**Hand-over after the visit to the grid inspection crews**

They want a quadcopter with a gimbal camera, to look at masts, insulators and bridges from a few metres away. They fly the aircraft themselves and repair them in their own depots, so a technician with hand tools must be able to change a damaged arm, leg or camera. With similar operators, expect 150 aircraft a year.

What they need:
- 0.68 h (about 40 minutes) of hover with the camera, at a hover draw of 830 W. Their chargers serve 12-cell lithium packs, 44.4 V.
- 2.6 kg of other payload in the camera's place, changed by hand.
- Under 10 kg ready to fly with the camera, so that one person can lift it.
- Take-off and landing on a 1.5 m square pad, turning propellers included.
- For the van, no more than 500 mm long, made ready by hand without tools.
- A zoom picture, a heat picture and distance. The view stays level, reaches from 40° above the horizon to 100° below it, and turns round without ever unwinding. In any position the camera stays 50 mm off the ground.
- A battery change must not restart the computers, and one failed battery must not bring the aircraft down.
- Their image software runs on a 100 TOPS module, 70 x 45 mm, 260 contacts, 20 W, which flies along.
- Their ground stations use 2.4 GHz. Steel upsets compasses, so heading needs another source.
- Their beacons fit on top with M3 screws: two rows of three, 48 mm between rows, 49 mm pitch.
- Work goes on in light rain and dust.

We have what any builder of small aircraft has: composite lay-up, wiring, machining, sheet metal, printing and assembly in house, and suppliers for castings, boards, mouldings, extrusions, springs, forgings and finishing.

# The design

### Forty minutes from a 1.5 m pad

1. **Design weight: 100 N.** The mass budget is 7.58 kg with the camera gimbal, which takes 0.87 kg of it. With 2.6 kg in its place the aircraft weighs 9.3 kg. I size for 10.2 kg, because a metal frame may exceed its budget. Each rotor may give 50 N, so full thrust is 200 N, twice the design weight.

2. **Propellers of 533 mm, motors 700 mm apart across and 740 mm along.** With the blades turning this covers 1,233 x 1,273 mm. Propellers of 762 mm would overlap at this spacing. Propellers of 381 mm need about 1.4 times the power for the same lift, roughly 1,150 W, and 622 Wh would last 0.54 h.

3. **Direct-drive outrunners, 150 rpm/V.** Hover at 21 N a rotor takes 0.53 N m; with full payload, 25 N takes the whole rated 0.65. Full thrust takes 1.3 against a peak of 1.4. At 60 / (2π x 150) = 0.064 N m/A that is 20 A, from a 30 A controller in each motor pod. Full thrust at 4,700 rpm needs 31 V of the 44.4, before losses. Two 696 bearings carry the 6 mm shaft.

4. **Two packs in parallel, one in each side.** 2 x 7 Ah x 44.4 V = 622 Wh. A single large pack would be lighter in casing, but changing it stops the computers and its failure ends the flight. Each pack may give 42 A, or 1,865 W, against 830 W in the hover. Its manager feeds the bus as an ideal diode, so a fresh pack takes over from a flat one without charging it. A sprung bolt with 3 mm of travel releases the pack by thumb.

### Four long arms in 500 mm

5. **Arms fold flat, on two levels.** Plug-in arms would also pack short, but leave four loose pieces and open power contacts at every site. The fold pins on one side stand 281 mm apart, and each motor lies 332 mm from its pin, so folded arms must overlap. The front arms sit 86 mm lower than the rear ones and pass under them. The rear motors hang inverted, which brings all blades within 1 mm of one height and leaves the rear pods' tops free for antennas.

6. **A tapered collar locks each arm.** A side latch with 0.1 mm of play over 30 mm would let the rotor move 1.1 mm. Here the arm's tongue and a fixed jaw form two halves of a 32 mm barrel, and a screwed collar draws their taper together. Seven turns free it. At its thin end the jaw alone would see 50 N x 307 mm / 890 mm³ = 17 MPa. The carbon tube, 24 x 22 mm, sees 50 x 274 / 399 = 34 MPa.

7. **Two 2 mm decks tied into a box.** At its bolts each arm brings 50 N x 381 mm = 19 N m. One deck bent across a 38 mm root block would reach 19,050 / 25.3 = 750 MPa, far beyond aluminium. A keel and four trusses hold the decks 84 mm apart, so the moment becomes about 230 N along them, and 595 N beside a front root block, which is 32 mm high. The rear trusses stand across their arms, so they and the upper deck also bend; to be tested at full thrust. Carbon plate would save up to 100 g a deck, before windows. I choose 6061-T6 because it takes clinch nuts and carries heat from the regulator board.

### A level view that never unwinds

8. **Three direct-drive axes: pan, roll, tilt.** Each motor gives 0.09 N m, 0.16 at peak, on two 688 bearings.
   - Pan: the 0.75 kg it turns has its centre an estimated 5 mm off the axis. That needs 37 N mm per g sideways, against 90. A slip ring lets it turn without end.
   - Roll and tilt: the same 0.75 kg would have to sit 12 mm off an axis to use 90 N mm; their offsets are still to be measured. Hard stops guard the leads. A second bearing carries the camera's far side.

9. **Soft mount, quick coupling.** Four silicone balls keep rotor vibration from the camera, and two safety pins catch it if a ball pulls out. A ring turned 60° releases the head. Its wave spring presses with 80 N, from which the sprung contacts take some, so 2.6 kg hung centrally stays seated up to 2 g straight down. A sideways shock can rock it. So it can the camera, from about 0.9 g: its centre hangs an estimated 135 mm below the joint, which gives 1.15 N m per g against some 1.05 from the spring. A stronger spring or a wider joint must be worked out before release.

### Landing, rain and steel

10. **Two splayed legs that pull out.** I take a 3 g landing, 150 N a leg. The 24 x 22 mm tube sees 150 x 295 x sin 32° / 399 = 59 MPa. A hand nut holds each leg.

11. **Heat out, rain kept out.** A closed duct leads outside air from the side vents past a sealed fan and the computer's fins, and past no board. The speed controllers are coated, and the motors have drains.

12. **Heading from two satellite antennas**, 700 mm apart on the rear pods. The 2.4 GHz antennas hang under the front pods.

### Cables

Each arm has a power pair, a CAN lead and a coax in one sleeve through the hinge; a coil inside the tube pays out what folding draws. A chafed lead could draw on both packs and catch fire, so a 30 A fuse on the power board guards each power pair, and bears the 19 A of full thrust. It is soldered, because a plug-in fuse can shake loose. The gimbal's leads run through its hollow shafts and covered channels.

### Making 150 a year

- Moulded: ASA shell and cover, PC-ABS bays and pack cases, glass-filled nylon blades. Body walls are 2 mm with 0.6° of draft. The cover's side holes are milled, which saves four slides.
- Sintered PA12: light housings, antenna pucks, duct, skid tees, camera body. Sliding fits get 0.3 to 0.4 mm a side.
- Laser-cut aluminium: decks, ties, channel covers. Pin holes are drilled in a jig.
- Milled or turned aluminium: trusses, hinges, pods, gimbal. Root blocks, tongues and leg beam are 7075-T6.
- Bought: carbon tubes, motor windings and magnets, bearings, cells, computer, cameras, radio, receiver, connectors.

### Assembly and service

1. Fit keel, leg beam, bays, power board and trusses to the lower deck; lower it into the shell.
2. Add front roots, upper deck, rear roots and avionics.
3. Fit the legs, then the finished arms, each with its plug, pin and clip.
4. Build the gimbal up from its yoke and screw its mount to four posts.
5. Close the cover; fit propellers and packs.

For an arm change, free the collar, take off the clip, draw the pin and pull the plug. Legs and camera come off by hand.

### Check against the brief

- Flight time: 0.68 h at 830 W uses 564 of 622 Wh. The 9% left must cover landing, cold and ageing, so this isn't shown: hover draw and usable capacity to be tested, with larger cells if they fall short.
- Payload 2.6 kg: lift missed at the estimated 8.6 kg with the camera, and not yet shown at 8.4 kg, where the hover takes the whole rated torque; motor heat to be tested, and the soft mount and the coupling, above all sideways. Changed by hand: met.
- Under 10 kg: met on the 7.58 kg budget. The aluminium decks and solid fittings bring it to an estimated 8.6 kg; to be weighed. Full payload then hovers at 0.66 N m a motor, just above the rated 0.65. So 0.2 kg must come off the solid fittings, at the price of more milling: 8.4 - 0.87 + 2.6 = 10.13 kg, or 25 N a rotor. Where root blocks, pods and collars can lose it, and what stress that leaves at full thrust, has still to be worked out; the model has them at their full weight.
- Pad: met, 1,273 mm.
- Folded length: met, 448 mm with the blades laid back. The hinge doesn't hold a folded arm, so a soft strap, not in the model yet, comes with each aircraft and goes round body, arms and blades.
- View: tilt and pan met, 45° up, 120° down, endless pan. Straight aft the tail hides only what lies more than 44° up, and at its corners 43°. With the gimbal's head and the legs each 35 mm shorter it would be 38° and 37°, and 40° would be missed. The head, 57 mm long, puts the camera's axis 173 mm below the belly and 184 mm from the tail's corners, so at 40° even the lens's upper edge, 13 mm out, clears them by 1 mm; the soft mount will swing more. The head could grow by 8 mm and still keep the camera 50 mm up. To each side a leg stands in the picture, and diagonally the arms and blades cross the upward view. To be asked of the crews: may the pilot turn the aircraft when a leg, an arm or a blade hides the target? Steadiness to be tested.
- Camera off the ground: met, 59 mm at the worst roll and tilt.
- Battery change and failure: met by calculation in the hover, 19 A against one pack's 42. A failure at full thrust puts 77 A on the other until the controller cuts back; whether its manager stays on is to be worked out, and changeover to be tested.
- Chargers: 12 cells and 44.4 V match; a charging lead for the packs' seven-blade socket isn't in the model yet.
- Zoom, heat picture and distance: met, with a 20x zoom camera, a 640 x 512 thermal camera and a laser rangefinder.
- 2.4 GHz radio, heading and top screws: met. The computer module fits; the cooling of its 20 W needs a sum and a hot test.
- Rain and dust: to be tested.
- Depot repair: met for arm, leg and camera.

Other weak spots: the rear blades pass 23 mm from the lock collars at rest and an estimated 13 mm at full thrust, to be tested. An arm lead's fuse that blows in flight costs a rotor, and brings the aircraft down. This stays open: it needs a parachute or a proven descent on three rotors.

design.py (build123d, millimetres) builds the pieces and their assembly, and ends with product, the parts list, where each made piece names the folder of its shop programs. Its other words: bodies: what moves as one, the first standing still; joins: how the copies of a body hold; joints: a tree, each at 0 in the pose drawn; stops: copies that meet at the end of a range; followers: pushed along until they touch; springs: their two ends; cables: drawn only; order: each copy with the way it comes from, and how far; show: about six seconds of the product at work; carries: the load of its use; yearly: how many are made in a year; spec: the ratings, loads, sizes and flows of such a product; drives: what moves each axis; tools: tool points with their payload; balances: it walks, flies, swims or balances. Part 1 of 5:

FILE: design.py
"""Industrial quadcopter with folding arms, two side-loading packs and a three-axis camera gimbal."""

import functools
import math

from build123d import *


# ---- Layout: z up, nose toward -y, left is -x. A pair (a, b) is a span.
MOTOR_X, MOTOR_Y = 350, 370
ARM_ANGLE = 40  # from the cross axis
FRONT_Z, REAR_Z = 359, 445  # arm axes
ARM_LENGTH = 336  # root block's end to the rotor axis
FOLD = 130
BLADE_ANGLE = 52
TUBE_D, TUBE_BORE = 24, 22  # roll-wrapped carbon, arms and legs
PITCH = {2: 0.4, 2.5: 0.45, 3: 0.5, 4: 0.7}
CLEAR = {2: 2.4, 2.5: 2.9, 3: 3.4, 4: 4.5}
CLINCH_HOLE = {3: 4.2, 4: 5.4}
PILOT = {2.2: 1.8, 2.9: 2.3}  # thread-forming screws in plastic
SINTER_PLAY = 0.4  # a side, where sintered nylon slides or takes another part
N7 = 0.015  # how much smaller than its bearing a seat is bored

# ---- Body
HALF_WIDTH, HALF_LENGTH, FACET = 84, 148, 30
BELLY_Z, SEAM_Z, TOP_Z, WALL = 314, 420, 471, 2
DRAFT = 0.6  # the moulded walls lean in from their parting
SKIRT, LIP_H, DECK_IN, SPRUE = 0.95, 2.5, 3.6, (0, 12)
SEAM_SCREWS, SEAM_SEAT_D, SEAM_SEAT = [(-38, 422.5), (38, 422.5)], 5.6, 0.8
SEAM_ANGLE, SEAM_ANGLE_L, SEAM_ANGLE_Y, SEAM_ANGLE_HOLES = (10, 3), 83, 145.9, [(-25, 5.5), (25, 5.5)]
NOSE_CAMERA_Z, NOSE_WINDOW_D = 445, 8
RIM_X, RIM_H = -31.7, 3.6  # where the front arms cross their facets
TOP_SEAT_Z = 469.6
ACCESSORY_HOLES = [(x, y) for y in (-115, -66, -17) for x in (-24, 24)]
ACCESSORY_Z = (465, 468)
COVER_POSTS, COVER_POST_H = [(x, y) for y in (40, 89) for x in (-48, 48)], 35
BUTTON, BUTTON_D, BUTTON_FLANGE, BUTTON_PAD_Z = (0, 88), 16, 1.5, 467.5  # a 16 mm panel switch
PORT_X, PORT_Y, PORT_TAB, PORT_FLAP = (30, 55), (-66, -15), (27.5, -40.5), 1.2
PORT_OPENING = ((PORT_X[0] + 5, PORT_X[1] - 5), (PORT_Y[0] + 17, PORT_Y[1] - 5))
VENTS_Y, VENT_Z, VENT_W = range(-106, -60, 6), (434.2, 459), 3

# ---- Frame
DECK_T, BLOCK_H = 2, 32
LOWER_TOP, UPPER_TOP = FRONT_Z - BLOCK_H / 2, REAR_Z - BLOCK_H / 2
LOWER_Z, UPPER_Z = (LOWER_TOP - DECK_T, LOWER_TOP), (UPPER_TOP - DECK_T, UPPER_TOP)
FRAME_H = UPPER_Z[0] - LOWER_TOP
TRUSS_T, TRUSS_BAR, TRUSS_PAD, TRUSS_THREAD, TRUSS_R = 8, 3, 8, 9.5, 2.2
FRONT_TRUSS_Y, TOE_H = (-104, -66), 8  # its two screws in the upper deck, and the toe that stands on the root block
KEEL_T, KEEL_BAR, KEEL_PAD, KEEL_THREAD = 6, 3.5, 7, 7
KEEL_TOP_Y, KEEL_FOOT_Y, KEEL_BEAM_Y = (-47, 40, 127), (-47, 80, 127), (-9.5, 9.5)
TAIL_SCREWS, TAIL_SEAT, BELLY_DRAINS = [(-28, 128), (28, 128)], 0.6, [(0, -125), (0, 105)]
TIE_W, TIE_T = 11, 3

# ---- Arm hinge: x along the arm from the root block's end, +y the side of the pin
BLOCK_L, BLOCK_HALF, BLOCK_EDGE = 54, 19, 3
BLOCK_BOLTS = [(-45, 14.5), (-45, -14.5)]
ROOT_PINS, ROOT_PIN_D, ROOT_PIN_L = [(-51, 12.8), (-51, -12.8)], 3, 36  # they set the arm's angle, and take the tie's push in shear
JAW_SCREWS = {1: [(-5.5, 3.8), (-5.5, -3.8), (-15, -3.8)], -1: [(-7, 3.8), (-7, -3.8), (-23, -3.8)]}  # x, z on each side
SPIGOT_D, SPIGOT_L, WAY_D = 27, 29, 19
PIN, PIN_D, PIN_HALF, PIN_HEAD, EAR_R, EAR_BACK, LUG_R = (4.8, 21.5), 4, 19.5, (6.5, 4), 4.8, -3, 4.4
EAR_GAP, EAR_ROOT_R, LUG_HALF, LUG_END = 9.5, 4.2, 8.65, 17
BUSH_D, BUSH_SEAT, BUSH_L, BUSH_FLANGE = 5.5, 5.46, 3.25, (9, 0.75)
BARREL_D, TAPER_X, TAPER_D, SPLIT_X = 32, (22, 31), 30.4, 30
LOCK_THREAD, LOCK_PITCH, LOCK_THREAD_X = 30, 1.5, (31, 46)
SLEEVE_D, TUBE_X, COLLAR_END = 28, 32, 62
CLOCK_PIN_D, CLOCK_PIN_L, CLOCK_X, CLOCK_Z = 2, 4, 49.5, 273  # pins that set the arm and leg tubes round while their glue cures
ARM_SOCKET_X, ARM_PLUG, ARM_PLUG_X, MOUTH_CHAMFER = (-16, -5), 13, (-5, 9), 1.5
COLLAR_D, COLLAR_CONE, COLLAR_NOSE_D, COLLAR_RING_X = 42, 52, 32, 55
COLLAR_FLUTES, COLLAR_FLUTE_D, FLUTE_DEPTH = [middle + 14 * k for middle in (90, 270) for k in range(-2, 3)], 8, 0.9  # two patches of five
UNLOCK_TURNS, OFF_TURNS = 7, 28  # until the jaw is free, and until the collar lies loose on the tube

# ---- Pod: origin where arm and rotor axes cross, x outward, z toward the motor
MOTOR_D, POD_Z, POD_FLOOR, POD_ROOM_D = 63, (-6, 5), 2, 58
POD_SLEEVE_X, POD_SLEEVE, POD_ROUND, POD_TUBE_X = (-90, -33), 29, 8, -36
POD_CLAMPS, POD_LUG_R = [(x, y) for x in (-81, -50) for y in (-17.8, 17.8)], 3.8
POD_SLIT, SLIT_SAW_D, SLIT_SAW_AT = 1.2, 32, (-47, 27)
POD_KEY_X, POD_KEY_D, POD_WAY, POD_WAY_D = -65, 2.5, (0, -1), 8
POD_COVER_SCREWS, POD_COVER_T, POD_COVER_THREAD = [(0, -27.5), (0, 27.5)], 2, 0.5
PHASE_HOLE, PHASE_HOLE_D = (-20, 8), 8
ESC_X, ESC_HALF, ESC_TOP, ESC_PAD = (0, 22), 16, 1.2, 1
LIGHT_X, LIGHT_HALF, LIGHT_END = (-11, 30), 10, -32
LENS, LENS_Z, LIGHT_BOARD, LIGHT_BOARD_X, LIGHT_PLUG = (12, 20), -20, (19, 16), 23, 4
STUB_X, STUB_HALF, STUB_END, STUB_SPIGOT = (-9, -3), (8.8, 7.8), -79, (7.5, 7)
PUCK_D, PUCK_Z, PUCK_SEAM, PUCK_LUG_R, PUCK_LUG_H = 70, (-50, -33.5), -39.5, 38, (3.5, 4.5)

# ---- Propeller motor, z from its base
BASE_H, RING_Z, BELL_TOP, BOSS_D, BOSS_TOP = 4.5, (5, 18), 23, 20, 30
MOTOR_BOLT_R, TOWER_D, STATOR_D, STATOR_Z, COIL = 12.5, 19, 55, (6.5, 15.5), 1.5
BASE_DRAINS, BELL_DRAINS = (6, 1.5), (2.5, 27)  # notches: width, depth; holes: diameter, radius
YOKE_BORE, AIR_GAP, BELL_ROOM = 60.6, 0.4, (58, 21.4)
SHAFT_D, MOTOR_BEARING, MOTOR_BEARINGS_Z = 6, (6, 15, 5), (3, 12)
HUB_PILOT_D, HUB_PILOT_H, HUB_PILOT_END = 7, 2, BOSS_TOP + 2.3
HUB_SCREWS, BLADE_PIVOTS = [(-6, 0), (6, 0)], [(16.5, 0), (-16.5, 0)]
HUB_LENGTH, HUB_WIDTH, HUB_BLOCK, HUB_POST_D, HUB_CHAMFER = 50, 19, 9, 6, 1
BLADE_ROOT_R, BLADE_ROOT_Z, HUB_TOP, HUB_PLATE_TOP, HUB_RECESS = 7, (34.5, 40.5), 41.1, 45, 1.7
BLADE_FOLD, BLADE_STOWED, ROTOR_STOWED, BLADE_GATE = 93.5, 88, -17, (1.3, 2)
# From the pivot: x, leading edge (y, z), trailing edge (y, z), edge thickness, camber of the upper and the lower face
BLADE_ROWS = [
    (0, (6.9, 0), (-6.9, 0), 4.2, 0.1, 0.05),
    (12, (6.9, 0), (-6.9, 0), 4.2, 0.1, 0.05),
    (26, (12, 1.4), (-10.5, -2.6), 2.2, 2, 0.2),
    (50, (13.5, 2), (-32, -10.4), 1, 3.2, 0.8),
    (125, (12.5, 2.6), (-24, -6.2), 1, 2.3, 0.8),
    (200, (9.5, 3), (-16, -2.4), 1, 1.4, 0.6),
    (250, (6, 3.2), (-11, 0), 1, 0.7, 0.4),
]

# ---- Legs: origin on the skid's axis, z up the leg, y along the skid
SKID_X, SKID_Z, LEG_ANGLE = 249.25, 15, 32
SKID_D, SKID_BORE, SKID_HALF = 18, 16, 184
CAP_D, CAP_L, CAP_BOOT, CAP_END, CAP_RIBS, CAP_RIB = 30, 25, 42, 3, 12, (1.6, 7)  # a rib's width and length
TEE_D, TEE_HALF, TEE_STEM_D, TEE_TOP, LEG_FOOT = 22.5, 35, 28, 44, 12
TEE_SCREWS, TEE_CHEEK, TEE_CHANNEL = [(-19, 19), (19, 19)], 6, 37
TEE_PIN_Z, NUT_RING_Z, NUT_TURNS = 32, 292.5, 36
NUT_D, NUT_Z, NUT_FLUTES, NUT_FLUTE_D, NUT_FLUTE_L = 36, (290, 325), 20, 5, 24
PLUG_FLANGE_Z, PLUG_STEM, PLUG_SPIGOT, PLUG_BORE = (295, 298), 30, 30, 18
SOCKET_TOP, SOCKET_FLOOR, SOCKET_THREAD_END = 365, 5, 317
SOCKET_SCREWS, KEY_PIN_Z, KEY_SLOT = [(x, y) for x in (-5.6, 5.6) for y in (-5.6, 5.6)], 325, (3.2, 323)
BEAM_HALF, BEAM_ROOF, BEAM_ROOM, BEAM_THREAD, BEAM_SCREWS = 15, 2.5, 41, 7, [(x, y) for x in (-62, 62) for y in (-9, 9)]

# ---- Packs: x outward from the body's middle, y from the pack's middle
PACK_Y, PACK_HALF, PACK_Z, PACK_X = 25, 80, (345.2, 419.6), (14.5, 95)
PACK_WALL, PACK_SPLIT, PACK_CHAMFER = 1.5, 81, (4.5, 6)
PACK_SCREWS, PACK_CORING, PACK_NOSE = [(y, z) for y in (-76, 76) for z in (349.4, 415.4)], 56.5, 0.8
CELLS, CELL_T, CELL_HALF, CELL_H = 12, 5, 71, 59
LID_RIB_X, PRESSURE_PLATE_T = 85, 0.8  # foam between the cells and this plate lets the stack swell by 9 %
MANAGER_X, MANAGER_HALF, MANAGER_H, LID_RIBS = (36, 64), 50, 7, (-55, -26, 26, 55)
GUIDE_X, GUIDE_FLOOR, GUIDE_FOOT, GUIDE_PLAY = (12.5, 80.3), 2, 2.5, 0.5
GUIDE_SCREWS = [(x, y) for x in (24, 54) for y in (-86.2, 86.2)]
RAIL_W, RAIL_PLAY, RAIL_Y, RAIL_Z = 1.6, 0.15, 77.3, (352, 412)  # the rails that carry and locate a pack
KEY_Z, KEY_W, KEY_DEPTH, KEY_END = 364, 1.2, 3.5, 79  # a rib in the bay and a groove in the pack, on one side only
PLUG_Z, PLUG_HALF, PLUG_BLADES, PLUG_BACK = (407, 415), 16, range(-12, 13, 4), 4.5  # from -y: enable, CAN high, CAN low, two for minus, two for plus
PLUG_SIGNAL_Y, PLUG_POWER_Y = PLUG_BLADES[1], (PLUG_BLADES[4] + PLUG_BLADES[5]) / 2  # where the leads land, alike in both bays and on every pack
PLUG_FLOAT, PLUG_POSTS, PLUG_POST_D, PLUG_EAR_X, SEAT_T = 0.5, [(y, sum(PLUG_Z) / 2) for y in (-23, 23)], 5, (8.4, 9.9), 4
BAY_SEAL, BAY_SEAL_X = ((-20, 20), (404, 417.6)), (13.1, 15.1)
LATCH_BOLT_X, LATCH_STEM_X, LATCH_HALF, LATCH_TRAVEL, LATCH_PLAY = (69.5, 76), (87, 92.5), 7, 3, 0.3
LATCH_STEM_HALF, THUMB_HALF, THUMB_Z, BOLT_LAND, BOLT_WING = 14, 11.5, (399.5, 412), 1.5, 3
LATCH_ARM_Z, LATCH_FOOT, LATCH_TIP, SPRING_X, SPRING_Z, SPRING_D = 413, 390, 422.3, 91, (384, 398), 5

# ---- Electronics
POWER_BOARD, POWER_BOARD_Y, POWER_BOARD_Z = (100, 44), -88, LOWER_Z[0] + 8
POWER_BOARD_HOLES = [(x, y) for x in (-46, 46) for y in (-18, 18)]
ARM_FUSES = [(x, y) for x in (-42, 42) for y in (-4, 4)]  # one for each arm's power pair
POWER_PLUGS = {"pack": (9, 10), "rear arm": (32, 10), "front arm": (23, -4), "front bus": (34, -15), "manager": (21.5, -15.5), "feed": (9, -15), "bus": (-9, -15), "spare feed": (-10, -6.5)}  # right half
REGULATOR, REGULATOR_AT, REGULATOR_Z, REGULATOR_PAD = (52, 76), (52, -4), UPPER_Z[0] + 5, ((-10, 14), (-24, 12))
REGULATOR_HOLES = [(x, y) for x in (-22, 22) for y in (-34, 34)]
REGULATOR_PLUGS = {"feed": (-11.5, -33), "computer": (0, -32.5), "gimbal": (11.7, -32.5), "spare feed": (-21, -23), "radio": (-21.5, -13), "autopilot 1": (-21.5, -2), "receiver": (-21.5, 10), "autopilot 2": (-21.5, 22), "button": (-5, 33.5), "enable": (5, 33.5)}
COMPUTER, FAN_X, FAN = (10, -85), (-65, -55), 30
DUCT_HALF, DUCT_Z, DUCT_WALL, DUCT_MOUTH, DUCT_SCREWS = 80.2, (432.8, 463.4), 1.2, 23, [(-59, -106), (59, -64)]  # inside sizes
DUCT_RAMPS, DUCT_FLARE, VENT_SEAL = ((-47, -26), (46, 66)), (66, 74), (3, 2)  # the seal's width and thickness
FAN_HOLES, FAN_Z, FAN_LEAD = [(y, z) for y in (-12, 12) for z in (-12, 12)], sum(DUCT_Z) / 2, (-60, 437.6)
CARRIER_HOLES, CARRIER_Z, MODULE_Z, MODULE_HOLES = [(x, y) for x in (-40, 40) for y in (-22, 22)], 4, (9, 10.2), [(-31.5, 19.5), (31.5, 19.5)]
SINK, SINK_Z, SINK_BASE, SINK_HOLES = (56, 44), 12, 3, [(x, y) for x in (-22, 22) for y in (-19, 19)]
FINS, FIN_T, FIN_PITCH, FIN_H, FIN_L = 9, 1, 3.5, 19, 50
CHIP_HALF, CHIP_TOP, CHIP_PAD, SINK_SEAL = 14, 11.2, 1, (1, 1.5)  # the seal as fitted and free
AUTOPILOT, AUTOPILOT_PADS, PAD_H = (0, -4), [(x, y) for x in (-16, 16) for y in (-19, 19)], 4
RADIO, RADIO_HOLES = (-54, -10), [(0, -32), (0, 32)]
RECEIVER, RECEIVER_HOLES = (0, 64), [(-29, 0), (29, 0)]
NOSE_CAMERA, BRACKET_Y, BRACKET_SCREWS = 19, -131, [(-17.5, 0), (17.5, 0)]
CABLE_HOLE, SLOT_X, FRONT_SLOT, REAR_SLOT = 9, 8, (-42, -34), (106, 122)  # cable ways in the upper deck

# ---- Gimbal mount: x and y from the pan axis
PAN_Y = -45
DAMPERS, DAMPER_D, DAMPER_NECK, DAMPER_FLANGE = [(x, y) for x in (-39.5, 39.5) for y in (-40, 40)], 19, 8, (13, 2)
MOUNT_T, MOUNT_Z, CRADLE_Z, CUP_Z, CUP_W = 1.5, 309.5, 306, 288, 16
CRADLE_HALF, CRADLE_BEND_X, CRADLE_ANGLE, CRADLE_RADIUS = 18.5, 20, 60, 1.5
MOUNT_HALF, MOUNT_POST_D, MOUNT_SCREWS = 48, 5, [(x, y) for x in (-42.5, 42.5) for y in (-18, 18)]
SAFETY_PINS, SAFETY_HOLE, SAFETY_D, SAFETY_HEAD, SAFETY_L, SAFETY_THREAD = [(0, -40), (0, 40)], 9, 6, (13, 1.5), 8, 5.5
GIMBAL_WAY = (0, -61)  # in the lower deck
NECK_D, RIB_D, RIB_ARC, RIB_Z, LOBE_TOP = 34, 40, 44, (296.7, 299.5), 302
RAMP_CUTTER_D, RAMP_RUN, RAMP_RISE = 20, 10, 1.2  # the sloping cut that leads a lip under each rib
LOCK_RING_D, LOCK_RING_Z, LOCK_BOSS_R, LOCK_TURN = 46, (292.4, 305.7), 23.5, 60
LIP_BORE, LIP_FOOT, MOUTH_LEAD, WAVE_SPRING = 35.6, 294.4, 1.5, (39.8, 34.6, 2)
COUPLING_BOLT_R, COUPLING_DOWELS, CONTACTS = 12.5, [(0, -11.5), (0, 11.5)], (9, 15)
DETENT_BALL, DETENT_HOLE, PLUNGER_SEAT, PLUNGER_L, STOP_PIN_DEPTH, POST_HOLE = 3, 2.2, 4.1, 8, 5.5, 2.05

# ---- Gimbal motor, z from the can's rim toward the output
CAN_D, CAN_L, CAN_BORE, CAN_WEB, CAN_TOWER = 39, 22, 36.6, (5.5, 7.5), (19, 17.5)
CAN_BOLT_R, AXIS_BOARD_Z, AXIS_BOARD_D = 15, (1, 2), 36.2
AXIS_BEARING, AXIS_WAY, ROTOR_D, ROTOR_Z = (8, 16, 5), 5, 35.4, (19.5, 22.5)
AXIS_SPACER_D = 10  # between the inner rings: it leads the force that presses the rotor in past the balls, to the anvil
AXIS_BACK_IRON = 1.6  # the stator's ring under its teeth
ROTOR_SCREWS, ROTOR_PILOT = [(-8, 0), (8, 0)], (10, 1)
CAP_T, TAB_END, TAB_SCREWS, ARM_W, ARM_COVER_T, TAB_WAY_Y = 7.5, 37, [(25.5, 0), (33, 0)], 15, 1, 4.5
TAB_THREAD, PILOT_DEPTH, CAP_ROOM, CAP_GROOVE, PAN_WAY, YOKE_WAY = 6.5, 1.1, (23, -6), 3.4, 2.6, -3
TAB_WAY, TAB_DOWELS, DOWEL_SLIP = [(TAB_SCREWS[0][0], TAB_WAY_Y), (29.5, TAB_WAY_Y)], [(23, -4.8), (33.5, -4.8)], 2.02
AXIS_PLUGS = {"in": (0, 7.5), "out": (0, -7.5), "motor": (12, -5)}
ENCODER_MAGNET_D, SLIP_RING_D, SLIP_RING_Z, SLIP_FLANGE, SLIP_FLANGE_Z = 13, 7.9, (-11.5, -2.5), (21.8, 11), (-8, -7)
PAN_RIM_Z, CAMERA_Z, ROLL_RIM_Y = 242.5, 141, 89.5  # so low that the camera sees past the tail at 40° up
PAN_BACK = 15  # the pan axis stands this far behind the tilt axis, over the centre of the mass that it turns
ROLL_RANGE, TILT_RANGE, OVERRUN = (-45, 45), (-45, 120), 0.5  # the controller's ranges, and how far beyond them the stops lie
STOP_R, STOP_W, STOP_H, NOTCH_W, NOTCH_DEPTH, ROLL_STOP, TILT_STOP = 19.2, 2, 2.2, 4, 2.3, (-90, 0), (-67.5, 20)  # stops: angle and arc

# ---- Camera and gimbal arms: origin where the roll and tilt axes cross
CAMERA_X, CAMERA_HALF_L, CAMERA_HALF_H, CAMERA_R = (-40, 60), 50, 26, 3.5
BEZEL_T, BEZEL_BACK, CAMERA_WALL, CAMERA_CROWN = 6, 3.5 - CAMERA_HALF_L, 1.8, 3
CAMERA_TOP, CAMERA_TOP_Y, CROWN_X, CROWN_HALF = 33, (-5, 25), 14, 34
CAMERA_BACK_X = (CAMERA_X[0], 40)  # the body narrows toward its back, so that it passes under the pan arm at any roll and tilt
CAMERA_SCREWS = {end: [(x, z) for x in (-23.5, right) for z in (-22.7, 22.7)] for end, right in ((-1, 43.5), (1, 23.5))}
ZOOM, ZOOM_D, ZOOM_RING, THERMAL, THERMAL_D = (-16, 0), 26, (29, 0.5), (42, 0), 23
BEZEL_DIMPLE, BEZEL_DIMPLE_D = (3, -24), 1.5
RANGERS, RANGER_D = [(16.5, -8.2), (16.5, 8.2)], 10
FACE_RECESS = ((-17, 0), (39, 0), 35, 1)  # two centres, width, depth
ZOOM_BLOCK, ZOOM_SCREWS = (16, 19.5), [(-16, -18), (-16, 18)]  # half width and height
CONTROL_SCREWS, VIDEO_SCREWS = [(14, 12), (48, 12)], [(-10, 20.5), (10, -20.5)]
PIVOT_BEARING, PIVOT_BEARING_X, YOKE_RIGHT = (4, 9, 4), 63, (61.5, 70)
PIVOT_SEAT, BOSS_PLUG = (9.3, 62.5), (9.5, 67.8)  # the seat is wide and deep: the bearing finds its place on the journal, and is bonded there
YOKE_T, PAN_ARM_T, ARM_FOOT = 7, 9, 20.5
TILT_RIM_X = CAMERA_X[0] - ROTOR_Z[1]
YOKE_BACK, PAN_ARM_TOP = ROLL_RIM_Y - ROTOR_Z[1], PAN_RIM_Z - ROTOR_Z[1] - CAMERA_Z


# ======================================================================== Places
def sin(degrees):
    return math.sin(math.radians(degrees))


def cos(degrees):
    return math.cos(math.radians(degrees))


def lean(depth):
    """How far a moulded wall has moved in at this depth."""
    return depth * math.tan(math.radians(DRAFT))


def circle_of(radius, count, first=0):
    return [(radius * cos(first + 360 * k / count), radius * sin(first + 360 * k / count)) for k in range(count)]


def shifted(points, by):
    return [(x + by[0], y + by[1]) for x, y in points]


def both(half):
    return (-half, half)


def frame(origin, x=(1, 0, 0), z=(0, 0, 1)):
    return Location(Plane(origin, x_dir=x, z_dir=z))


def point(place, *local):
    return tuple(round(v, 4) for v in (place * Pos(*local)).position)


def way(place, *local):
    return tuple(round(v, 7) for v in (place * Pos(*local)).position - place.position)


def seat(x, y, z, facing="+z"):
    """The place of a screw, nut or ring whose own +z looks the given way."""
    turn = {"+z": (0, 0, 0), "-z": (180, 0, 0), "+x": (0, 90, 0), "-x": (0, -90, 0), "+y": (-90, 0, 0), "-y": (90, 0, 0)}
    return Location((x, y, z), turn[facing])


ARMS = ["front left", "front right", "rear left", "rear right"]
SIGNS = [(-1, -1), (1, -1), (-1, 1), (1, 1)]
PODS = [frame((sx * MOTOR_X, sy * MOTOR_Y, FRONT_Z if sy < 0 else REAR_Z), (sx * cos(ARM_ANGLE), sy * sin(ARM_ANGLE), 0), (0, 0, -sy)) for sx, sy in SIGNS]
ROOTS = [frame(point(pod, -ARM_LENGTH, 0, 0), way(pod, 1, 0, 0), (0, 0, -sx * sy)) for pod, (sx, sy) in zip(PODS, SIGNS)]
FACETS = [frame(point(root, RIM_X, 0, 0), (sx, sy, 0)) for root, (sx, sy) in zip(ROOTS[:2], SIGNS)]
PINS = [frame(point(root, *PIN, 0), way(root, 1, 0, 0)) for root in ROOTS]
MOTORS = [pod * Pos(0, 0, POD_Z[1]) for pod in PODS]
ROTORS = [frame(motor.position, (cos(BLADE_ANGLE), -sx * sy * sin(BLADE_ANGLE), 0), (0, 0, -sy)) for motor, (sx, sy) in zip(MOTORS, SIGNS)]
BLADES = [[frame(point(rotor, x, y, sum(BLADE_ROOT_Z) / 2), way(rotor, x, y, 0)) for x, y in BLADE_PIVOTS] for rotor in ROTORS]
LEGS = [frame((side * SKID_X, 0, SKID_Z), (side * cos(LEG_ANGLE), 0, sin(LEG_ANGLE)), (-side * sin(LEG_ANGLE), 0, cos(LEG_ANGLE))) for side in (-1, 1)]
BAYS = [frame((0, PACK_Y, 0), (side, 0, 0)) for side in (-1, 1)]
MOUNT, CROSSING = Pos(0, PAN_Y, 0), Pos(0, PAN_Y - PAN_BACK, CAMERA_Z)
CANS = [frame((0, PAN_Y, PAN_RIM_Z), (0, 1, 0), (0, 0, -1)), CROSSING * frame((0, ROLL_RIM_Y, 0), (0, 0, 1), (0, -1, 0)), CROSSING * frame((TILT_RIM_X, 0, 0), (0, 1, 0), (1, 0, 0))]
OUTPUTS = [CANS[0], CANS[1] * Rot(0, 0, 90), CANS[2]]
ROOT_BOLTS = [point(root, x, y, 0)[:2] for root in ROOTS for x, y in BLOCK_BOLTS]
OUTER_BOLTS, INNER_BOLTS = ROOT_BOLTS[::2], ROOT_BOLTS[1::2]
ROOT_PIN_HOLES = [point(root, x, y, 0)[:2] for root in ROOTS for x, y in ROOT_PINS]
TIE_PINS = shifted(ROOT_PIN_HOLES[1:4:2], (0, -INNER_BOLTS[0][1]))
FRONT_TRUSSES = [Pos(x, 0, LOWER_TOP) for x, _ in OUTER_BOLTS[:2]]
REAR_TRUSSES = [frame((*point(root, BLOCK_BOLTS[0][0], 0, 0)[:2], LOWER_TOP), way(root, 1, 0, 0)) for root in ROOTS[2:]]
TRUSS_FEET = [(x, FRONT_TRUSS_Y[1]) for x, _ in OUTER_BOLTS[:2]] + ROOT_BOLTS[4:]
TRUSS_TOPS = [(x, y) for x, _ in OUTER_BOLTS[:2] for y in FRONT_TRUSS_Y]
KEEL_TOPS, KEEL_FEET, KEEL_BEAM = ([(0, y) for y in row] for row in (KEEL_TOP_Y, KEEL_FOOT_Y, KEEL_BEAM_Y))
GUIDE_HOLES = [point(bay, x, y, 0)[:2] for bay in BAYS for x, y in GUIDE_SCREWS]
MOUNT_POSTS = shifted(MOUNT_SCREWS, (0, PAN_Y))
MOTOR_BOLTS, CAN_BOLTS = circle_of(MOTOR_BOLT_R, 4, 45), circle_of(CAN_BOLT_R, 3, 60)
COUPLING_BOLTS, PUCK_LUGS = circle_of(COUPLING_BOLT_R, 4, 30), circle_of(PUCK_LUG_R, 4, 45)
AVIONICS_SCREWS = shifted(RADIO_HOLES, RADIO) + shifted(RECEIVER_HOLES, RECEIVER) + DUCT_SCREWS + shifted(BRACKET_SCREWS, (0, BRACKET_Y))
DECK_NUTS = AVIONICS_SCREWS + COVER_POSTS + shifted(CARRIER_HOLES, COMPUTER)
SEAM_ANGLES = [frame((0, end * SEAM_ANGLE_Y, UPPER_Z[0]), (end, 0, 0), (0, 0, -1)) for end in (-1, 1)]
SEAM_ANGLE_SCREWS = [point(angle, x, y, 0)[:2] for angle in SEAM_ANGLES for x, y in SEAM_ANGLE_HOLES]
NOSE_Y = lean(NOSE_CAMERA_Z - SEAM_Z) - HALF_LENGTH
LOCK_BOSSES = circle_of(LOCK_BOSS_R, 4, LOCK_TURN / 2)
STOP_PIN = (CRADLE_HALF + 1, (CRADLE_HALF + 1) * sin(LOCK_TURN / 2) / cos(LOCK_TURN / 2))  # it meets the cradle's edge at both ends of the turn
DETENT = LOCK_BOSSES[1]
DETENT_Z = CRADLE_Z - math.sqrt(DETENT_BALL**2 - DETENT_HOLE**2) / 2


# ======================================================================== Features
# Each works on the part that is being built. Points across an axis are (y, z), (x, z) or (x, y).
ADD, CUT, KEEP = Mode.ADD, Mode.SUBTRACT, Mode.INTERSECT
ALONG = {"x": Vector(1, 0, 0), "y": Vector(0, 1, 0), "z": Vector(0, 0, 1)}
CENTRE = [(0, 0)]


def across(axis, level):
    return {"x": Plane.YZ.offset(level), "y": Plane.XZ.offset(-level), "z": Plane.XY.offset(level)}[axis]


def pull(sketch, span, axis="z", mode=ADD, on=Location()):
    """Extrudes a flat sketch from one level to another, in the frame "on"."""
    return extrude(on * across(axis, span[0]).location * sketch, span[1] - span[0], dir=way(on, *ALONG[axis]), mode=mode)


def drafted(sketch, span, axis="z", mode=ADD, on=Location()):
    """Extrudes a flat sketch with draft: it narrows toward span[1]."""
    heading = ALONG[axis] * math.copysign(1, span[1] - span[0])
    face = (on * across(axis, span[0]).location * sketch).face()
    face = face if face.normal_at().dot(Vector(way(on, *heading))) > 0 else -face
    extrude(face, abs(span[1] - span[0]), taper=DRAFT, mode=mode)


def rod(d, span, at=CENTRE, axis="z", mode=ADD, on=Location()):
    with BuildSketch() as discs, Locations(*at):
        Circle(d / 2)
    pull(discs.sketch, span, axis, mode, on)


def cone(diameters, span, at=CENTRE, axis="z", mode=CUT, on=Location()):
    heading = ALONG[axis] * math.copysign(1, span[1] - span[0])
    for spot in at:
        base = Plane(across(axis, span[0]).from_local_coords(spot), z_dir=heading)
        add(on * Solid.make_cone(diameters[0] / 2, diameters[1] / 2, abs(span[1] - span[0]), base), mode=mode)


def hole(d, span, at=CENTRE, axis="z", lead=0, on=Location()):
    """A hole from its mouth, span[0], which may have a lead-in."""
    rod(d, span, at, axis, CUT, on)
    if lead:
        cone((d + 2 * lead, d), (span[0], span[0] + math.copysign(lead, span[1] - span[0])), at, axis, on=on)


def blind_thread(d, span, at=CENTRE, axis="z", on=Location()):
    """A thread from its mouth, span[0]; the core hole runs on for three pitches."""
    hole(d, span, at, axis, on=on)
    hole(d - PITCH[d], (span[1], span[1] + math.copysign(3 * PITCH[d], span[1] - span[0])), at, axis, on=on)


def countersunk(d, span, at=CENTRE, axis="z"):
    """A clearance hole for an ISO 10642 screw whose head lies flush at span[0]."""
    head = 2.24 * d
    hole(CLEAR[d], span, at, axis, lead=(head - CLEAR[d]) / 2)


def rectangle(u, v):
    return [(u[0], v[0]), (u[1], v[0]), (u[1], v[1]), (u[0], v[1])]


def block(x, y, z, r=0, axis="z", mode=ADD, on=Location()):
    """A box, with the edges along the axis rounded."""
    u, v, span = {"x": (y, z, x), "y": (x, z, y), "z": (x, y, z)}[axis]
    prism(rectangle(u, v), span, r, axis, mode, on)


def outline(points, r=0):
    turning = sum(a[0] * b[1] - a[1] * b[0] for a, b in zip(points, points[1:] + points[:1]))
    with BuildSketch() as shape:
        Polygon(*(points if turning > 0 else points[::-1]), align=None)
        if r:
            fillet(shape.vertices(), r)
    return shape.sketch


def prism(points, span, r=0, axis="z", mode=ADD, on=Location()):
    pull(outline(points, r), span, axis, mode, on)


def slot(a, b, width, span, axis="z", mode=CUT):
    with BuildSketch() as shape:
        SlotCenterPoint(((a[0] + b[0]) / 2, (a[1] + b[1]) / 2), b, width)
    pull(shape.sketch, span, axis, mode)


def sectors(radii, arc, count, first=0, r=0):
    """Evenly spaced pieces of a ring, each over the given arc."""
    with BuildSketch() as shape:
        for k in range(count):
            middle = first + 360 * k / count
            Polygon((0, 0), *[(2 * radii[1] * cos(middle + a), 2 * radii[1] * sin(middle + a)) for a in (-arc / 2, 0, arc / 2)], align=None)
        Circle(radii[1], mode=KEEP)
        Circle(radii[0], mode=CUT)
        if r:
            fillet(shape.vertices(), r)
    return shape.sketch


def turned(outside, inside=(), axis="z", mode=ADD):
    """Revolves a profile. Both lists hold (diameter, place along the axis), in the same direction."""
    inside = list(inside) or [(0, outside[0][1]), (0, outside[-1][1])]
    half = [(s, d / 2) for d, s in [*outside, *inside[::-1]]]
    sheet = {"x": Plane.XY, "y": Plane.YZ, "z": Plane.ZX}[axis]
    revolve(sheet * outline(half), Axis((0, 0, 0), ALONG[axis]), mode=mode)


def mirrored(half):
    """An outline from its +x half."""
    return half + [(-x, y) for x, y in half[::-1] if x]


def octagon(inset=0):
    w, l, c = HALF_WIDTH - inset, HALF_LENGTH - inset, FACET - inset * (2 - math.sqrt(2))
    return mirrored([(w - c, -l), (w, c - l), (w, l - c), (w - c, l)])


# ======================================================================== Body
def body_half(end, inset=0):
    """The faceted skin from the seam to a level, or the room inside it."""
    with BuildPart() as half:
        drafted(outline(octagon(inset)), (SEAM_Z, end))
    return half.part


def arm_way(root, play):
    """Where a root block crosses the body's wall, seen from above."""
    return outline([point(root, x, y, 0)[:2] for x, y in rectangle((-40, -20), both(BLOCK_HALF + play))])


def make_lower_shell():
    floor, lip_top = BELLY_Z + WALL, SEAM_Z + LIP_H
    with BuildPart() as shell:
        add(body_half(BELLY_Z))
        for facet in FACETS:  # a raised rim round each front arm root
            drafted(outline(rectangle(both(BLOCK_HALF + 2), both(BLOCK_H / 2 + 2.6)), 1.5), (-1.5, RIM_H), "x", on=facet)
        add(body_half(floor, WALL), mode=CUT)
        with BuildSketch(mode=Mode.PRIVATE) as lip:
            add(outline(octagon(SKIRT + 0.1)))
            add(outline(octagon(WALL)), mode=CUT)
            for x, _ in SEAM_SCREWS:
                add(outline(rectangle((x - 4.5, x + 4.5), both(HALF_LENGTH))), mode=CUT)
        pull(lip.sketch, (SEAM_Z, lip_top))
        for root in ROOTS[2:]:  # fillers under the rear arm roots
            with BuildSketch(mode=Mode.PRIVATE) as filler:
                add(outline(octagon()))
                add(outline(octagon(WALL)), mode=CUT)
                add(arm_way(root, 0.5), mode=KEEP)
            drafted(filler.sketch, (SEAM_Z, UPPER_TOP - 0.3))
        sill = LOWER_TOP + GUIDE_FLOOR
        bay = PACK_HALF + GUIDE_PLAY + lean(lip_top - sill)
        drafted(outline(rectangle(both(HALF_WIDTH + 5), (PACK_Y - bay, PACK_Y + bay))), (lip_top, sill), mode=CUT)
        for facet in FACETS:
            drafted(outline(rectangle(both(BLOCK_HALF + 0.65), both(BLOCK_H / 2 + 0.35))), (RIM_H, -5), "x", CUT, facet)
        for y in (-100, 60):  # floor ribs
            drafted(outline(rectangle(both(HALF_WIDTH - WALL), (y - 0.6, y + 0.6))), (floor, floor + 6))
        for d, bosses in ((7, TAIL_SCREWS), (8, MOUNT_POSTS)):
            cone((d + 2 * lean(LOWER_Z[0] - floor), d), (floor, LOWER_Z[0]), bosses, mode=ADD)
        rod(8, (MOUNT_Z + MOUNT_T, BELLY_Z), MOUNT_POSTS)
        rod(5, (MOUNT_Z + MOUNT_T, BELLY_Z), [SPRUE])
        for end in (MOUNT_Z, LOWER_Z[0]):  # metal posts in these bosses carry the gimbal
            cone((MOUNT_POST_D + 0.3, MOUNT_POST_D + 0.3 + 2 * lean(abs(end - floor))), (floor, end), MOUNT_POSTS)
        hole(CLEAR[3], (BELLY_Z, LOWER_Z[0]), TAIL_SCREWS)
        hole(3, (BELLY_Z, floor), BELLY_DRAINS)
        hole(6.2, (BELLY_Z, BELLY_Z + TAIL_SEAT), TAIL_SCREWS)
        leg_x, leg_r = SKID_X - (BELLY_Z + WALL / 2 - SKID_Z) * sin(LEG_ANGLE) / cos(LEG_ANGLE), SLEEVE_D / 2 + 0.4
        with BuildSketch(mode=Mode.PRIVATE) as leg_ways, Locations((-leg_x, 0), (leg_x, 0)):
            Ellipse((leg_r + WALL / 2 * sin(LEG_ANGLE)) / cos(LEG_ANGLE), leg_r)
        pull(leg_ways.sketch, (BELLY_Z, floor), mode=CUT)
        hole(10, (BELLY_Z, floor), [(0, PAN_Y)])  # gimbal cable
    return shell.part


def cover_moulding():
    roof = TOP_Z - WALL
    with BuildPart() as cover:
        add(body_half(TOP_Z))
        add(body_half(roof, WALL), mode=CUT)
        with BuildSketch(mode=Mode.PRIVATE) as rebate:  # for the shell's lip
            add(outline(octagon(SKIRT)))
            for x, _ in SEAM_SCREWS:
                add(outline(rectangle((x - 4, x + 4), both(HALF_LENGTH))), mode=CUT)
        pull(rebate.sketch, (SEAM_Z, SEAM_Z + LIP_H + 0.3), mode=CUT)
        for root in ROOTS[2:]:
            drafted(arm_way(root, 0.75), (SEAM_Z, REAR_Z + BLOCK_H / 2 + 0.3), mode=CUT)
        block((PORT_X[0] - 7, PORT_X[1] + 2), (PORT_Y[0] - 2, PORT_Y[1] + 2), (roof - 1, roof))
        rod(10, (ACCESSORY_Z[1], roof), ACCESSORY_HOLES)
        cone((8.2, 8), (roof, UPPER_TOP + COVER_POST_H), COVER_POSTS, mode=ADD)
        hole(CLEAR[3], (TOP_Z, UPPER_TOP + COVER_POST_H), ACCESSORY_HOLES + COVER_POSTS)
        hole(6.2, (TOP_Z, TOP_SEAT_Z), ACCESSORY_HOLES + COVER_POSTS)
        rod(BUTTON_D + 8, (BUTTON_PAD_Z, roof), [BUTTON])
        block((PORT_X[0] - 0.2, PORT_X[1] + 0.2), (PORT_Y[0] - 0.2, PORT_Y[1] + 0.2), (TOP_Z - PORT_FLAP, TOP_Z), 2, mode=CUT)
        block((PORT_TAB[0] - 2.7, PORT_X[0] + 3), (PORT_TAB[1] - 3.2, PORT_TAB[1] + 3.2), (TOP_Z - PORT_FLAP, TOP_Z), 2, mode=CUT)
        block(*PORT_OPENING, (roof - 1, TOP_Z), mode=CUT)
    return cover.part


def make_cover():
    with BuildPart() as cover:
        add(cover_moulding())
        hole(BUTTON_D + 0.2, (TOP_Z, BUTTON_PAD_Z), [BUTTON])
        hole(BUTTON_D + 2.6, (TOP_Z, TOP_Z - BUTTON_FLANGE), [BUTTON])
        for end in (-1, 1):
            hole(CLEAR[2.5], (end * HALF_LENGTH, end * SEAM_ANGLE_Y), SEAM_SCREWS, "y")
            hole(SEAM_SEAT_D, (end * HALF_LENGTH, end * (HALF_LENGTH - SEAM_SEAT)), SEAM_SCREWS, "y")
        hole(NOSE_WINDOW_D - 1.5, (-HALF_LENGTH, NOSE_Y + WALL + 1), [(0, NOSE_CAMERA_Z)], "y")
        hole(NOSE_WINDOW_D + 0.2, (-HALF_LENGTH, NOSE_Y + 1), [(0, NOSE_CAMERA_Z)], "y")
        for y in VENTS_Y:  # air in at the left, out at the right
            slot((y, VENT_Z[0]), (y, VENT_Z[1]), VENT_W, both(HALF_WIDTH), "x")
    return cover.part


def make_port_cover():
    """A rubber flap with a hollow plug, 0.3 a side larger than its opening."""
    (x0, x1), (y0, y1) = PORT_OPENING
    with BuildPart() as lid:
        block(PORT_X, PORT_Y, (TOP_Z - PORT_FLAP, TOP_Z), 2)
        hole(7, (TOP_Z, TOP_Z - PORT_FLAP), [(sum(PORT_X) / 2, y) for y in PORT_Y])  # nail notches
        block((PORT_TAB[0] - 2.5, PORT_X[0] + 3), (PORT_TAB[1] - 3, PORT_TAB[1] + 3), (TOP_Z - PORT_FLAP, TOP_Z), 2)
        hole(2, (TOP_Z, TOP_Z - PORT_FLAP), [PORT_TAB])  # eye for a lanyard
        block((x0 - 0.3, x1 + 0.3), (y0 - 0.3, y1 + 0.3), (TOP_Z - 3, TOP_Z - PORT_FLAP))
        block((x0 + 1.2, x1 - 1.2), (y0 + 1.2, y1 - 1.2), (TOP_Z - 3, TOP_Z - PORT_FLAP), mode=CUT)
    return lid.part


def make_accessory_plate():
    """Takes the threads of the six hard points on top"""
    (x0, y0), (x1, y1) = ACCESSORY_HOLES[0], ACCESSORY_HOLES[-1]
    with BuildPart() as plate:
        block((x0 - 5, x1 + 5), (y0 - 5, y1 + 5), ACCESSORY_Z, 4)
        for (_, a), (_, b) in zip(ACCESSORY_HOLES[::2], ACCESSORY_HOLES[2::2]):
            block((x0 + 4, x1 - 4), (a + 3, b - 3), ACCESSORY_Z, 4, mode=CUT)
        hole(3, ACCESSORY_Z, ACCESSORY_HOLES)
    return plate.part


# ======================================================================== Frame
def windows(spans, z, r=5):
    for x, y in spans:
        for side in (-1, 1) if x[0] > 0 else (1,):
            block((side * x[0], side * x[1]), y, z, r, mode=CUT)


def make_lower_deck():
    with BuildPart() as deck:
        prism(octagon(DECK_IN), LOWER_Z, 4)
        windows([((-30, 30), (-134, -114)), ((-38, 38), (-105, -71)), ((54, 74), (-100, -76)), ((10, 34), (-52, -18)), ((10, 62), (20, 58)), ((10, 62), (64, 102))], LOWER_Z)
        hole(CABLE_HOLE, LOWER_Z, [GIMBAL_WAY])
        hole(CLINCH_HOLE[4], LOWER_Z, ROOT_BOLTS[:4])
        hole(CLINCH_HOLE[3], LOWER_Z, TAIL_SCREWS + GUIDE_HOLES + shifted(POWER_BOARD_HOLES, (0, POWER_BOARD_Y)))
        hole(CLEAR[4], LOWER_Z, TRUSS_FEET)
        hole(CLEAR[3], LOWER_Z, KEEL_FEET + KEEL_BEAM + BEAM_SCREWS + MOUNT_POSTS)
        hole(ROOT_PIN_D, LOWER_Z, ROOT_PIN_HOLES[:4])
    return deck.part


def make_upper_deck():
    with BuildPart() as deck:
        prism(octagon(DECK_IN), UPPER_Z, 4)
        block((-40, 42), (-102, -68), UPPER_Z, 5, mode=CUT)  # the power board comes out here, once duct and computer are lifted
        block((-74, -28), (-29, 13), UPPER_Z, 5, mode=CUT)  # the right side is whole: it cools the regulator board
        windows([((30, 56), (-138, -126)), ((-10, 10), (-24, 24)), ((56, 74), (37, 98)), ((12, 40), (71, 98)), ((12, 40), (37, 57))], UPPER_Z)
        for x in both(SLOT_X):
            for ends in (FRONT_SLOT, REAR_SLOT):
                slot((x, ends[0]), (x, ends[1]), CABLE_HOLE, UPPER_Z)
        hole(CLINCH_HOLE[3], UPPER_Z, DECK_NUTS + shifted(REGULATOR_HOLES, REGULATOR_AT))
        hole(CLEAR[4], UPPER_Z, TRUSS_TOPS + ROOT_BOLTS[4:])
        hole(8, UPPER_Z, OUTER_BOLTS[:2])  # for the key
        hole(ROOT_PIN_D, UPPER_Z, ROOT_PIN_HOLES[4:])
        hole(CLEAR[3], UPPER_Z, KEEL_TOPS + SEAM_ANGLE_SCREWS)
    return deck.part


SEAM_THREADS = [(x, UPPER_Z[0] - z) for x, z in SEAM_SCREWS]


def make_seam_angle():
    """Hangs under the upper deck and takes the screws at the seam."""
    leg, wall = SEAM_ANGLE
    with BuildPart() as angle:
        prism([(0, 0), (leg, 0), (leg, wall), (wall, wall), (wall, leg), (0, leg)], both(SEAM_ANGLE_L / 2), axis="x")
        hole(3, (0, wall), SEAM_ANGLE_HOLES)
        hole(2.5, (0, wall), SEAM_THREADS, "y")
    return angle.part


def make_root_tie():
    """Takes the inward push of two root blocks' tops."""
    ends = [(x, 0) for x, _ in INNER_BOLTS[:2]]
    with BuildPart() as tie:
        slot(*ends, TIE_W, (0, TIE_T), mode=ADD)
        for end, pin in zip(ends, TIE_PINS):
            slot(end, pin, ROOT_PIN_D + 6, (0, TIE_T), mode=ADD)
        hole(CLEAR[4], (0, TIE_T), ends)
        hole(ROOT_PIN_D, (0, TIE_T), TIE_PINS)
    return tie.part


def truss(corners, cells, screws, thickness, bar, pad, depth):
    """A plate across x, with bars left along the edges of its cells and a pad round each screw in its edge."""
    with BuildSketch(mode=Mode.PRIVATE) as plate:
        add(outline(corners))
        offset(amount=TRUSS_R, kind=Kind.INTERSECTION)
        offset(amount=-TRUSS_R)
    pull(plate.sketch, both(thickness / 2), "x")
    for cell in cells:
        with BuildSketch(mode=Mode.PRIVATE) as window:
            add(outline(cell))
            offset(amount=-bar / 2 - TRUSS_R, kind=Kind.INTERSECTION)
            with Locations(*screws):
                SlotCenterToCenter(2 * depth, pad + 2 * TRUSS_R, rotation=90, mode=CUT)
            offset(amount=TRUSS_R)
        pull(window.sketch, both(thickness), "x", CUT)


def front_truss_cells():
    (front, back), edge = FRONT_TRUSS_Y, (TRUSS_PAD - TRUSS_BAR) / 2
    knee, high = (front - edge, BLOCK_H + TOE_H), FRAME_H - TRUSS_BAR / 2
    return [[knee, (back + edge, high), (front - edge, high)], [knee, (back + edge, -edge), (back + edge, high)]]

def make_front_truss():
    """Ties a front root block to both decks, and carries that arm's pitching moment and lift."""
    (front, back), half, toe = FRONT_TRUSS_Y, TRUSS_PAD / 2, OUTER_BOLTS[0][1]
    corners = [(toe - 5, BLOCK_H), (front + 1, BLOCK_H), (back - half - 1, 0), (back + half, 0), (back + half, FRAME_H), (front - half, FRAME_H), (front - half, BLOCK_H + TOE_H), (toe - 5, BLOCK_H + TOE_H)]
    with BuildPart() as plate:
        truss(corners, front_truss_cells(), [(back, 0), (back, FRAME_H), (front, FRAME_H)], TRUSS_T, TRUSS_BAR, TRUSS_PAD, TRUSS_THREAD)
        hole(CLEAR[4], (BLOCK_H + TOE_H, BLOCK_H), [(0, toe)])
        blind_thread(4, (0, TRUSS_THREAD), [(0, back)])
        blind_thread(4, (FRAME_H, FRAME_H - TRUSS_THREAD), [(0, y) for y in FRONT_TRUSS_Y])
    return plate.part


REAR_TRUSS_HALF, REAR_TRUSS_SCREWS = BLOCK_BOLTS[0][1] + TRUSS_PAD / 2, [(0, y) for _, y in BLOCK_BOLTS]


def rear_truss_cells():
    a, b, c, d = rectangle(both(REAR_TRUSS_HALF - TRUSS_BAR / 2), (TRUSS_BAR / 2, FRAME_H - TRUSS_BAR / 2))
    return [[a, b, c], [a, c, d]]


def make_rear_truss():
    """Stands between the decks under both bolts of a rear root block."""
    with BuildPart() as plate:
        truss(rectangle(both(REAR_TRUSS_HALF), (0, FRAME_H)), rear_truss_cells(), [(y, z) for _, y in REAR_TRUSS_SCREWS for z in (0, FRAME_H)], TRUSS_T, TRUSS_BAR, TRUSS_PAD, TRUSS_THREAD)
        blind_thread(4, (0, TRUSS_THREAD), REAR_TRUSS_SCREWS)
        blind_thread(4, (FRAME_H, FRAME_H - TRUSS_THREAD), REAR_TRUSS_SCREWS)
    return plate.part


KEEL_ENDS = (KEEL_TOP_Y[0] - KEEL_PAD / 2, KEEL_TOP_Y[-1] + KEEL_PAD / 2)


def keel_cells():
    low, high, fore, aft = KEEL_BAR / 2, FRAME_H - KEEL_BAR / 2, KEEL_ENDS[0] + KEEL_BAR / 2, KEEL_ENDS[1] - KEEL_BAR / 2
    b0, b1, b2, b3, b4 = [(y, low) for y in (fore, *KEEL_BEAM_Y, KEEL_FOOT_Y[1], aft)]
    t0, t1, t2 = [(y, high) for y in (fore, KEEL_TOP_Y[1], aft)]
    return [[b0, b1, t0], [b1, t1, t0], [b1, b2, t1], [b2, b3, t1], [b3, t2, t1], [b3, b4, t2]]


def make_keel():
    """The web between the decks where the packs lie. The leg beam is screwed to it."""
    screws = [(y, 0) for y in KEEL_FOOT_Y + KEEL_BEAM_Y] + [(y, FRAME_H) for y in KEEL_TOP_Y]
    with BuildPart() as keel:
        truss(rectangle(KEEL_ENDS, (0, FRAME_H)), keel_cells(), screws, KEEL_T, KEEL_BAR, KEEL_PAD, KEEL_THREAD)
        blind_thread(3, (0, KEEL_THREAD), KEEL_FEET + KEEL_BEAM)
        blind_thread(3, (FRAME_H, FRAME_H - KEEL_THREAD), KEEL_TOPS)
    return keel.part


# ======================================================================== Arm hinge
def make_root_block():
    half, ear_out = BLOCK_H / 2, PIN[1] + EAR_R
    with BuildPart() as root:
        with BuildSketch(mode=Mode.PRIVATE) as plan:
            Polygon((-BLOCK_L, -BLOCK_HALF), (0, -BLOCK_HALF), (0, PIN[1] - EAR_R), (PIN[0], PIN[1] - EAR_R), (PIN[0], ear_out), (EAR_BACK, ear_out), (EAR_BACK, BLOCK_HALF), (-BLOCK_L, BLOCK_HALF), align=None)
            with Locations(PIN):
                Circle(EAR_R)
            fillet(plan.vertices().sort_by_distance((0, PIN[1] - EAR_R, 0))[0], EAR_ROOT_R)
        pull(plan.sketch, both(half))
        fillet(root.edges().filter_by(Axis.X).group_by(Axis.Y)[0], BLOCK_EDGE)
        block((0, 10), (0, 30), both(EAR_GAP), mode=CUT)
        block((-BLOCK_L - 6, -SPIGOT_L - 3), both(10), both(half), 5.2, mode=CUT)  # cable bay between two legs
        hole(SPIGOT_D, (0, -SPIGOT_L - 0.5), axis="x", lead=0.4)
        hole(WAY_D, (-SPIGOT_L, -SPIGOT_L - 10), axis="x")
        for side, screws in JAW_SCREWS.items():
            hole(CLEAR[2.5], (side * BLOCK_HALF, 0), screws, "y")
        hole(CLEAR[4], both(half), BLOCK_BOLTS)
        hole(ROOT_PIN_D, both(half), ROOT_PINS)
        hole(PIN_D, both(half), [PIN])
    return root.part


def taper_d(x):
    return BARREL_D + (TAPER_D - BARREL_D) * (x - TAPER_X[0]) / (TAPER_X[1] - TAPER_X[0])


JAW_END = SPLIT_X - 0.3
JAW_OUTSIDE = [(SPIGOT_D - 1.05, -SPIGOT_L), (SPIGOT_D - 0.05, 0.5 - SPIGOT_L), (SPIGOT_D - 0.05, 0), (BARREL_D, 0), (BARREL_D, TAPER_X[0]), (taper_d(JAW_END - 0.4), JAW_END - 0.4), (taper_d(JAW_END) - 0.8, JAW_END)]
JAW_RELIEF = (SPIGOT_D - 0.6, (-1, 0))
JAW_INSIDE = [(WAY_D, -SPIGOT_L), (WAY_D, 0), (TUBE_D, 3), (TUBE_D, JAW_END)]


def make_hinge_jaw():
    with BuildPart() as jaw:
        turned(JAW_OUTSIDE, JAW_INSIDE, "x")
        turned([(SPIGOT_D, x) for x in JAW_RELIEF[1]], [(JAW_RELIEF[0], x) for x in JAW_RELIEF[1]], "x", CUT)
        block((0, SPLIT_X), (0, BARREL_D), both(BARREL_D), mode=CUT)
        for side, screws in JAW_SCREWS.items():
            hole(2.5, (side * SPIGOT_D / 2, 0), screws, "y")
    return jaw.part


# The taper ends where the jaw does, so that the collar wedges both halves together and meets no full ring.
TONGUE_START, TONGUE_BLANK_D = PIN[0] + 0.2, 56
TONGUE_OUTSIDE = [(TONGUE_BLANK_D, 0), (TONGUE_BLANK_D, LUG_END), (BARREL_D, LUG_END), (BARREL_D, TAPER_X[0]), (taper_d(JAW_END), JAW_END), (SLEEVE_D, JAW_END), (SLEEVE_D, TAPER_X[1] + 3), (LOCK_THREAD, TAPER_X[1] + 3),
                  (LOCK_THREAD, LOCK_THREAD_X[1] - 1), (SLEEVE_D, LOCK_THREAD_X[1]), (SLEEVE_D, COLLAR_END - 1), (SLEEVE_D - 0.8, COLLAR_END)]
TONGUE_INSIDE = [(TUBE_BORE, 0), (TUBE_BORE, TUBE_X), (TUBE_D + 0.2, TUBE_X), (TUBE_D + 0.2, COLLAR_END - 0.4), (TUBE_D + 1, COLLAR_END)]  # 0.1 of glue a side


def make_hinge_tongue():
    reach, flank = EAR_R * math.sqrt(2), 135 - FOLD  # folded, the flank lies on the corner of the root block's rib
    stop = (PIN[0] + reach * cos(flank), PIN[1] + reach * sin(flank))
    slope = flank - math.degrees(math.asin(LUG_R / reach))
    back = -65
    front_touch, back_touch = (PIN[0] - LUG_R * sin(slope), PIN[1] + LUG_R * cos(slope)), (PIN[0] + LUG_R * sin(back), PIN[1] - LUG_R * cos(back))
    with BuildPart() as tongue:
        turned(TONGUE_OUTSIDE, TONGUE_INSIDE, "x")
        with BuildSketch(mode=Mode.PRIVATE) as scrap:
            Circle(BARREL_D / 2)
            with Locations((BARREL_D / 2, 0)):
                Rectangle(BARREL_D, 2 * LUG_HALF)
            fillet([v for v in scrap.vertices() if 0 < v.X < BARREL_D / 2], 3.2)
        with BuildSketch(mode=Mode.PRIVATE) as waste:
            Circle(TONGUE_BLANK_D)
            add(scrap.sketch, mode=CUT)
        pull(waste.sketch, (0, LUG_END), "x", CUT)
        block((0, SPLIT_X), (-BARREL_D, 0), both(BARREL_D), mode=CUT)
        with BuildSketch(mode=Mode.PRIVATE) as plan:
            Polygon((TONGUE_START, -BARREL_D), (COLLAR_END, -BARREL_D), (COLLAR_END, 17), (LUG_END, 17), (LUG_END, stop[1] + (LUG_END - stop[0]) * sin(slope) / cos(slope)), front_touch, back_touch,
                    (TONGUE_START, back_touch[1] + (TONGUE_START - back_touch[0]) * sin(back) / cos(back)), align=None)
            with Locations(PIN):
                Circle(LUG_R)
        pull(plan.sketch, both(BARREL_D), mode=KEEP)
        hole(TUBE_BORE, (TONGUE_START - 2, SPLIT_X), axis="x", lead=MOUTH_CHAMFER + 2)  # the harness slides over this edge
        hole(BUSH_SEAT, both(LUG_HALF), [PIN])
        hole(CLOCK_PIN_D, both(SLEEVE_D / 2), [(CLOCK_X, 0)])  # the pin takes one side, and the glue is fed in by the other
    return tongue.part


COLLAR_MINOR, COLLAR_FLUTE_R = LOCK_THREAD - LOCK_PITCH, (COLLAR_D + COLLAR_FLUTE_D) / 2 - FLUTE_DEPTH
COLLAR_OUTSIDE = [(COLLAR_D - 2, TAPER_X[0]), (COLLAR_D, TAPER_X[0] + 1), (COLLAR_D, COLLAR_CONE), (COLLAR_NOSE_D + 2, COLLAR_END - 1), (COLLAR_NOSE_D, COLLAR_END)]
COLLAR_GROOVE = (30.4, (COLLAR_RING_X - 1, COLLAR_RING_X + 1))  # for an O-ring 28 x 1.5
COLLAR_INSIDE = [(BARREL_D + 1, TAPER_X[0]), (taper_d(TAPER_X[0] + 0.5), TAPER_X[0] + 0.5), (TAPER_D, TAPER_X[1]), (TAPER_D, TAPER_X[1] + 2), (LOCK_THREAD, TAPER_X[1] + 2), (LOCK_THREAD, LOCK_THREAD_X[1] + 1),
                 (TAPER_D, LOCK_THREAD_X[1] + 1), (TAPER_D, LOCK_THREAD_X[1] + 4), (COLLAR_MINOR, LOCK_THREAD_X[1] + 4), (COLLAR_MINOR, COLLAR_END)]


def make_lock_collar():
    with BuildPart() as collar:
        turned(COLLAR_OUTSIDE, COLLAR_INSIDE, "x")
        hole(*COLLAR_GROOVE, axis="x")
        hole(COLLAR_FLUTE_D, (TAPER_X[0], COLLAR_END), [(COLLAR_FLUTE_R * cos(angle), COLLAR_FLUTE_R * sin(angle)) for angle in COLLAR_FLUTES], "x")
    return collar.part


PIN_FIT, CLIP_Z = PIN_D - 0.03, BLOCK_H / 2 + 0.1
PIN_TOP = BLOCK_H / 2 + PIN_HEAD[1]
PIN_OUTSIDE = [(PIN_FIT - 0.8, -PIN_HALF), (PIN_FIT, 0.4 - PIN_HALF), (PIN_FIT, BLOCK_H / 2), (PIN_HEAD[0], BLOCK_H / 2), (PIN_HEAD[0], PIN_TOP - 0.5), (PIN_HEAD[0] - 1, PIN_TOP)]
PIN_GROOVE = (3.2, (-CLIP_Z - 0.65, -CLIP_Z))  # for a DIN 6799 clip


def make_hinge_pin():
    with BuildPart() as pin:
        turned(PIN_OUTSIDE)
        hole(PIN_D, PIN_GROOVE[1])
        rod(*PIN_GROOVE)
    return pin.part
